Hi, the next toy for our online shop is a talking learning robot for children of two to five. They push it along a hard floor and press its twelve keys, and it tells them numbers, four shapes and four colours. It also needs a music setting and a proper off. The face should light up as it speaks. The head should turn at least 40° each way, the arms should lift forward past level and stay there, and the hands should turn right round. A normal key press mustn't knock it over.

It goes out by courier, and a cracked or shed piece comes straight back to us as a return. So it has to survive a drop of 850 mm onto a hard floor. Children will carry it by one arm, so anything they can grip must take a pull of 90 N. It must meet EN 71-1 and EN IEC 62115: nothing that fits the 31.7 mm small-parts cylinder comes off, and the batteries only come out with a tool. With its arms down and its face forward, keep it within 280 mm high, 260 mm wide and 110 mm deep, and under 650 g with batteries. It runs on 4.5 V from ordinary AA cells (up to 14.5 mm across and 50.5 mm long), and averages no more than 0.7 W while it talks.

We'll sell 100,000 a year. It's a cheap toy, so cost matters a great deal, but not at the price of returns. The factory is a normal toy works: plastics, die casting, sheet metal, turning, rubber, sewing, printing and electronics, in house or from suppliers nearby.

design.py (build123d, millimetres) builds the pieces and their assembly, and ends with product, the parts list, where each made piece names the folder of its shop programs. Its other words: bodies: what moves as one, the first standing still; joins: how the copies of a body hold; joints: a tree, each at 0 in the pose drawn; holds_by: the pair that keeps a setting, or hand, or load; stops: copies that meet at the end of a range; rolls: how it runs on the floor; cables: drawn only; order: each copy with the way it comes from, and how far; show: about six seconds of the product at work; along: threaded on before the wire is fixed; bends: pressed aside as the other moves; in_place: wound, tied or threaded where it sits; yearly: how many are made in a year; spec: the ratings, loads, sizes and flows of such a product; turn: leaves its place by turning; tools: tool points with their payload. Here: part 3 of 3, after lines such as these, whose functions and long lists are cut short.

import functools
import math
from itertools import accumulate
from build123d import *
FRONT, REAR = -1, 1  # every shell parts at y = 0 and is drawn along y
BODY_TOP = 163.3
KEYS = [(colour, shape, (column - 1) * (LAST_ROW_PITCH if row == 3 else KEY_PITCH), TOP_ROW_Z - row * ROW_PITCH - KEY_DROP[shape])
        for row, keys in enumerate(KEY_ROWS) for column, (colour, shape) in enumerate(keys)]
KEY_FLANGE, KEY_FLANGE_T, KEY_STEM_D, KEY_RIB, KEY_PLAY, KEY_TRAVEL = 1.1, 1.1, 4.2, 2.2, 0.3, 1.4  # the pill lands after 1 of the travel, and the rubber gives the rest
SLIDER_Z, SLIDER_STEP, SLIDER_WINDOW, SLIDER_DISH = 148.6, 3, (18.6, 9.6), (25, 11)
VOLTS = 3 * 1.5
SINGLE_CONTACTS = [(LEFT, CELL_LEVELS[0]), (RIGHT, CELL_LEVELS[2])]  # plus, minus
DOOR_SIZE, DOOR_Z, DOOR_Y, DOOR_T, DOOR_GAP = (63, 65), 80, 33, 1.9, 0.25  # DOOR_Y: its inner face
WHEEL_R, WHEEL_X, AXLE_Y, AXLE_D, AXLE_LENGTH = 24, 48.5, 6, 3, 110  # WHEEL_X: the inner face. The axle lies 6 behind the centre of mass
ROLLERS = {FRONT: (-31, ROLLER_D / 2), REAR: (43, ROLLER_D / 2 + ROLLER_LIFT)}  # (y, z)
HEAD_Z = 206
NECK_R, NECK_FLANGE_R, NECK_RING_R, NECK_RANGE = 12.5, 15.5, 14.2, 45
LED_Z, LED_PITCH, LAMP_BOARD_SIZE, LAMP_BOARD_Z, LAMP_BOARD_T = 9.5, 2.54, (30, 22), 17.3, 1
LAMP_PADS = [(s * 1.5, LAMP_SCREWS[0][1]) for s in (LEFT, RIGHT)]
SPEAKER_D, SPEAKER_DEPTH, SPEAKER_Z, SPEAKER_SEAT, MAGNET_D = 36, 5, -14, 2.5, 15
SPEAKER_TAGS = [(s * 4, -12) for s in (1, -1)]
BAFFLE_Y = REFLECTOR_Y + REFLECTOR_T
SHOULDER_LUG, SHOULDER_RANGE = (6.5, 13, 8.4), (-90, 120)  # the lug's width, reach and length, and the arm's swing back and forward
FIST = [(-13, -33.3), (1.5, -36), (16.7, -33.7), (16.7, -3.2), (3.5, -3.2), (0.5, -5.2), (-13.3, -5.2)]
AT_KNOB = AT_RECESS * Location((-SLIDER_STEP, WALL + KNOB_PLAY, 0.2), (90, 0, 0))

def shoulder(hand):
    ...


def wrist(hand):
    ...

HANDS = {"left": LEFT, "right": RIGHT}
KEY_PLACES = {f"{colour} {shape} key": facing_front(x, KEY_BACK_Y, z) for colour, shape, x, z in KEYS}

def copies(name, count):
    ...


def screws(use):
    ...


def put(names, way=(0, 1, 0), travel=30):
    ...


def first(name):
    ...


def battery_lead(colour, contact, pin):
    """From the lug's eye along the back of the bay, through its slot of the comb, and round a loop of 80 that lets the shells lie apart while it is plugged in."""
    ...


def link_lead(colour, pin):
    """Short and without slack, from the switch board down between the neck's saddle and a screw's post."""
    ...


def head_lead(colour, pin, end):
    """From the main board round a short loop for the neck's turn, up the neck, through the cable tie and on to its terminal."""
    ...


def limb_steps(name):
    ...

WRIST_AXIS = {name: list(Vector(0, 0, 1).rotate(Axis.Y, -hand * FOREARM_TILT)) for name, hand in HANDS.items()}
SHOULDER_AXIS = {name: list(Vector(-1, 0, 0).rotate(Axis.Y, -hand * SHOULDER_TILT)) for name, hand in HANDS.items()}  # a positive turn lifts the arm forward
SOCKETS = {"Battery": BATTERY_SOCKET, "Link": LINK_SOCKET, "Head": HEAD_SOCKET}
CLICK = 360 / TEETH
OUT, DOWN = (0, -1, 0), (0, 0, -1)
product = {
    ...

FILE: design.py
    "joints": [
        {"name": "neck", "type": "hinge", "on": "body", "moves": "head", "at": [0, 0, BODY_TOP], "axis": [0, 0, 1], "range": [-NECK_RANGE, NECK_RANGE], "holds_by": ["Detent leaf-3", "Head rear-1"]},
        *[{"name": f"{name} shoulder", "type": "hinge", "on": "body", "moves": f"{name} arm", "at": list(shoulder(hand).position), "axis": SHOULDER_AXIS[name], "range": list(SHOULDER_RANGE),
           "holds_by": [f"Detent leaf-{k + 1}", f"{name.capitalize()} arm rear-1"]} for k, (name, hand) in enumerate(HANDS.items())],
        *[{"name": f"{name} wrist", "type": "hinge", "on": f"{name} arm", "moves": f"{name} fist", "at": list(wrist(hand).position), "axis": WRIST_AXIS[name],
           "holds_by": [f"Wrist O-ring-{k + 1}", f"{name.capitalize()} arm front-1"]} for k, (name, hand) in enumerate(HANDS.items())],
        {"name": "side wheels", "type": "hinge", "on": "body", "moves": "wheels", "at": [0, AXLE_Y, WHEEL_R], "axis": [1, 0, 0]},
        {"name": "front roller", "type": "hinge", "on": "body", "moves": "roller", "at": [0, *ROLLERS[FRONT]], "axis": [1, 0, 0]},
        {"name": "rear roller", "type": "hinge", "on": "body", "moves": "rear roller", "at": [0, *ROLLERS[REAR]], "axis": [1, 0, 0]},
        {"name": "mode", "type": "slide", "on": "body", "moves": "slider", "at": list(AT_KNOB.position), "axis": [1, 0, 0], "range": [0, 2 * SLIDER_STEP], "holds_by": ["Switch lever-1", "Slide switch-1"]},
        *[{"name": name.lower(), "type": "slide", "on": "body", "moves": name.lower(), "at": list(place.position), "axis": [0, 1, 0], "range": [0, KEY_TRAVEL]} for name, place in KEY_PLACES.items()],
    ],
    "stops": [
        *[{"joint": "neck", "at": at, "between": ["Head rear-1", "Body rear-1"]} for at in (-NECK_RANGE, NECK_RANGE)],
        *[{"joint": f"{name} shoulder", "at": at, "between": [f"{name.capitalize()} arm {side}-1", f"Body {side}-1"]} for name in HANDS for at, side in zip(SHOULDER_RANGE, ("rear", "front"))],
        *[{"joint": "mode", "at": at, "between": ["Switch lever-1", "Slide switch-1"]} for at in (0, 2 * SLIDER_STEP)],
        *[{"joint": name.lower(), "at": at, "between": [f"{name}-1", stop]} for name in KEY_PLACES for at, stop in ((0, "Body front-1"), (KEY_TRAVEL, "Main board-1"))],
    ],
    "bends": [
        *[[f"Detent leaf-{k + 1}", f"{name.capitalize()} arm {side}-1"] for k, name in enumerate(HANDS) for side in ("front", "rear")],
        ["Detent leaf-3", "Head rear-1"],
        *[["Key mat-1", f"{name}-1"] for name in KEY_PLACES],  # domes and pills go down with their keys, but are drawn at rest
    ],
    "rolls": {"along": [0, -1, 0], "wheels": [["side wheels", "Tyre-1"], ["front roller", "Front roller-1"]]},
    "tools": [{"on": f"{name.capitalize()} fist front-1", "at": list((wrist(hand) * Pos(0, 0, FIST[1][1] + 1)).position), "payload_kg": 0} for name, hand in HANDS.items()],
    # The one rail is 4.5 V from three AA cells, 0.35 A at most. There are no motors, brakes or encoders.
    # Battery lead: contacts to the main board, where a resettable fuse of 0.5 A and a diode against reversed cells lie at the socket.
    # Link lead: supply and ground to the switch, whose middle position breaks the supply; switched supply and mode back to the main board.
    # Head lead: two wires from transistor Q1 to the speaker (0.3 A in pulses) and two from Q2 to the lamp board (15 mA). The keys close combs on the main board.
    "cables": [
        battery_lead("red", SINGLE_CONTACTS[0], 1), battery_lead("black", SINGLE_CONTACTS[1], 2),
        link_lead("red", 1), link_lead("black", 2), link_lead("yellow", 3), link_lead("brown", 4),
        *[head_lead(colour, pin, (-x, BAFFLE_Y + SPEAKER_SEAT + 3.4, HEAD_Z + SPEAKER_Z + z)) for colour, pin, (x, z) in zip(("white", "blue"), (1, 2), SPEAKER_TAGS[::-1])],
        *[head_lead(colour, pin, (x, BAFFLE_Y + LAMP_BOARD_T, HEAD_Z + z)) for colour, pin, (x, z) in zip(("orange", "green"), (3, 4), LAMP_PADS)],
    ],
    "order": [
        {"group": "main board", "steps": [first("Main board-1"), put([f"{name} socket-1" for name in SOCKETS])]},
        {"group": "switch board", "steps": [first("Switch board-1"), put(["Slide switch-1", "Switch lever-1"], OUT)]},
        {"group": "lamp", "steps": [first("Lamp board-1"), put("LED-1", OUT)]},
        {"group": "mat", "steps": [first("Key mat-1"), put(copies("Carbon pill", len(KEYS)), travel=5)]},  # the pills lie in the mould when the mat is pressed
        {"group": "reflector", "steps": [first("Reflector-1"), put("Speaker cloth-1", OUT)]},
        {"group": "clamp", "steps": [first("Speaker clamp-1"), put("Speaker pad-1", OUT)]},
        {"group": "head", "steps": [
            first("Head front-1"), put("Visor-1", travel=60), put("@reflector", travel=60), put(screws("baffle")), put("@lamp"), put(screws("lamp board")),
            put("Speaker-1"), put("@clamp"), put(screws("clamp")), {"put": ["Cable tie-1"], "in_place": "tied"},
            put(copies("Ear cap", 2)), put("Head rear-1", travel=50), put(screws("head"), travel=60)]},
        *limb_steps("left"), *limb_steps("right"),
        *[{"group": f"{name} wheel", "steps": [first(f"Side wheel-{k + 1}"), put(f"Tyre-{k + 1}", (-hand, 0, 0), 15), put(f"Wheel disc-{k + 1}", (-hand, 0, 0), 15)]} for k, (name, hand) in enumerate(HANDS.items())],
        {"group": "axle", "steps": [first("Axle-1"), put("@left wheel", (1, 0, 0)), put("@right wheel", (-1, 0, 0))]},
        {"group": "lower bridge", "steps": [first("Bridge contact-1"), put("Contact spring-1", (1, 0, 0), 10)]},
        {"group": "upper bridge", "steps": [first("Bridge contact-2"), put("Contact spring-2", (-1, 0, 0), 10)]},
        {"group": "minus contact", "steps": [first("Single contact-2"), put("Contact spring-3", (1, 0, 0), 10)]},
        {"group": "rear", "steps": [
            first("Body rear-1"), put("Door insert-1"), put("Single contact-1"), put("@minus contact"), put("@lower bridge"), put("@upper bridge"),
            put("Rear roller-1", DOWN, 15), put("Roller pin-2", (1, 0, 0), 25), put(copies("Detent leaf", 3), OUT, 40), put(screws("leaves"), OUT, 40)]},
        # The front lies face down in a padded nest, which also bears the head and both arms. All but the roller and its pin goes in from above, and no spring lies under a limb.
        first("Body front-1"), put("Front roller-1", DOWN, 15), put("Roller pin-1", (1, 0, 0), 25), put([f"{name}-1" for name in KEY_PLACES], travel=50), put("@mat", travel=40),
        put("@main board", travel=40), put(screws("main board")), put("Slider knob-1", travel=45), put("@switch board", travel=40), put(screws("switch board")), put("Link plug-1"),
        put("@axle", travel=50), put("@left arm", travel=50), put("@right arm", travel=50), put("@head", travel=70), put("Head plug-1"),
        # One gripper holds the rear tilted above while the other plugs its lead in. It is then laid on, and its screws press the leaves onto their rings.
        put("Battery plug-1"), put("@rear", travel=70), put(screws("body"), travel=70), put(copies("Cell", 3)),
        put("Retaining washer-1"),  # it is pushed on the screw behind the door beforehand, so the three go on as one
        {**put("Battery door-1", (0, 1, 1), 20), "turn": {"at": [0, DOOR_Y + DOOR_T, DOOR_Z - DOOR_SIZE[1] / 2], "axis": [1, 0, 0], "angle": -25}},
        put("Door screw-1"),
    ],
    "show": [
        {"move": {"roll": 120}, "seconds": 1.2},
        {"move": {"blue square key": KEY_TRAVEL}, "seconds": 0.3},
        {"move": {"blue square key": 0}, "light": True, "seconds": 0.3},
        {"move": {"left shoulder": 4 * CLICK, "neck": NECK_RANGE, "left wrist": 90}, "light": True, "seconds": 1.2},
        {"move": {"mode": 2 * SLIDER_STEP}, "seconds": 0.4},
        {"move": {"yellow star key": KEY_TRAVEL}, "seconds": 0.3},
        {"move": {"yellow star key": 0, "left shoulder": -2 * CLICK, "right shoulder": 4 * CLICK, "neck": -NECK_RANGE, "left wrist": 0, "right wrist": -90}, "light": True, "seconds": 1.4},
        {"move": {"left shoulder": 0, "right shoulder": 0, "neck": 0, "right wrist": 0, "mode": 0, "roll": 0}, "seconds": 1.2},
    ],
    "spec": {
        "size": [230, None, 250],
        "grams": 490,
        "volts": VOLTS, "watts": 0.7, "drop_mm": 850,
    },
}
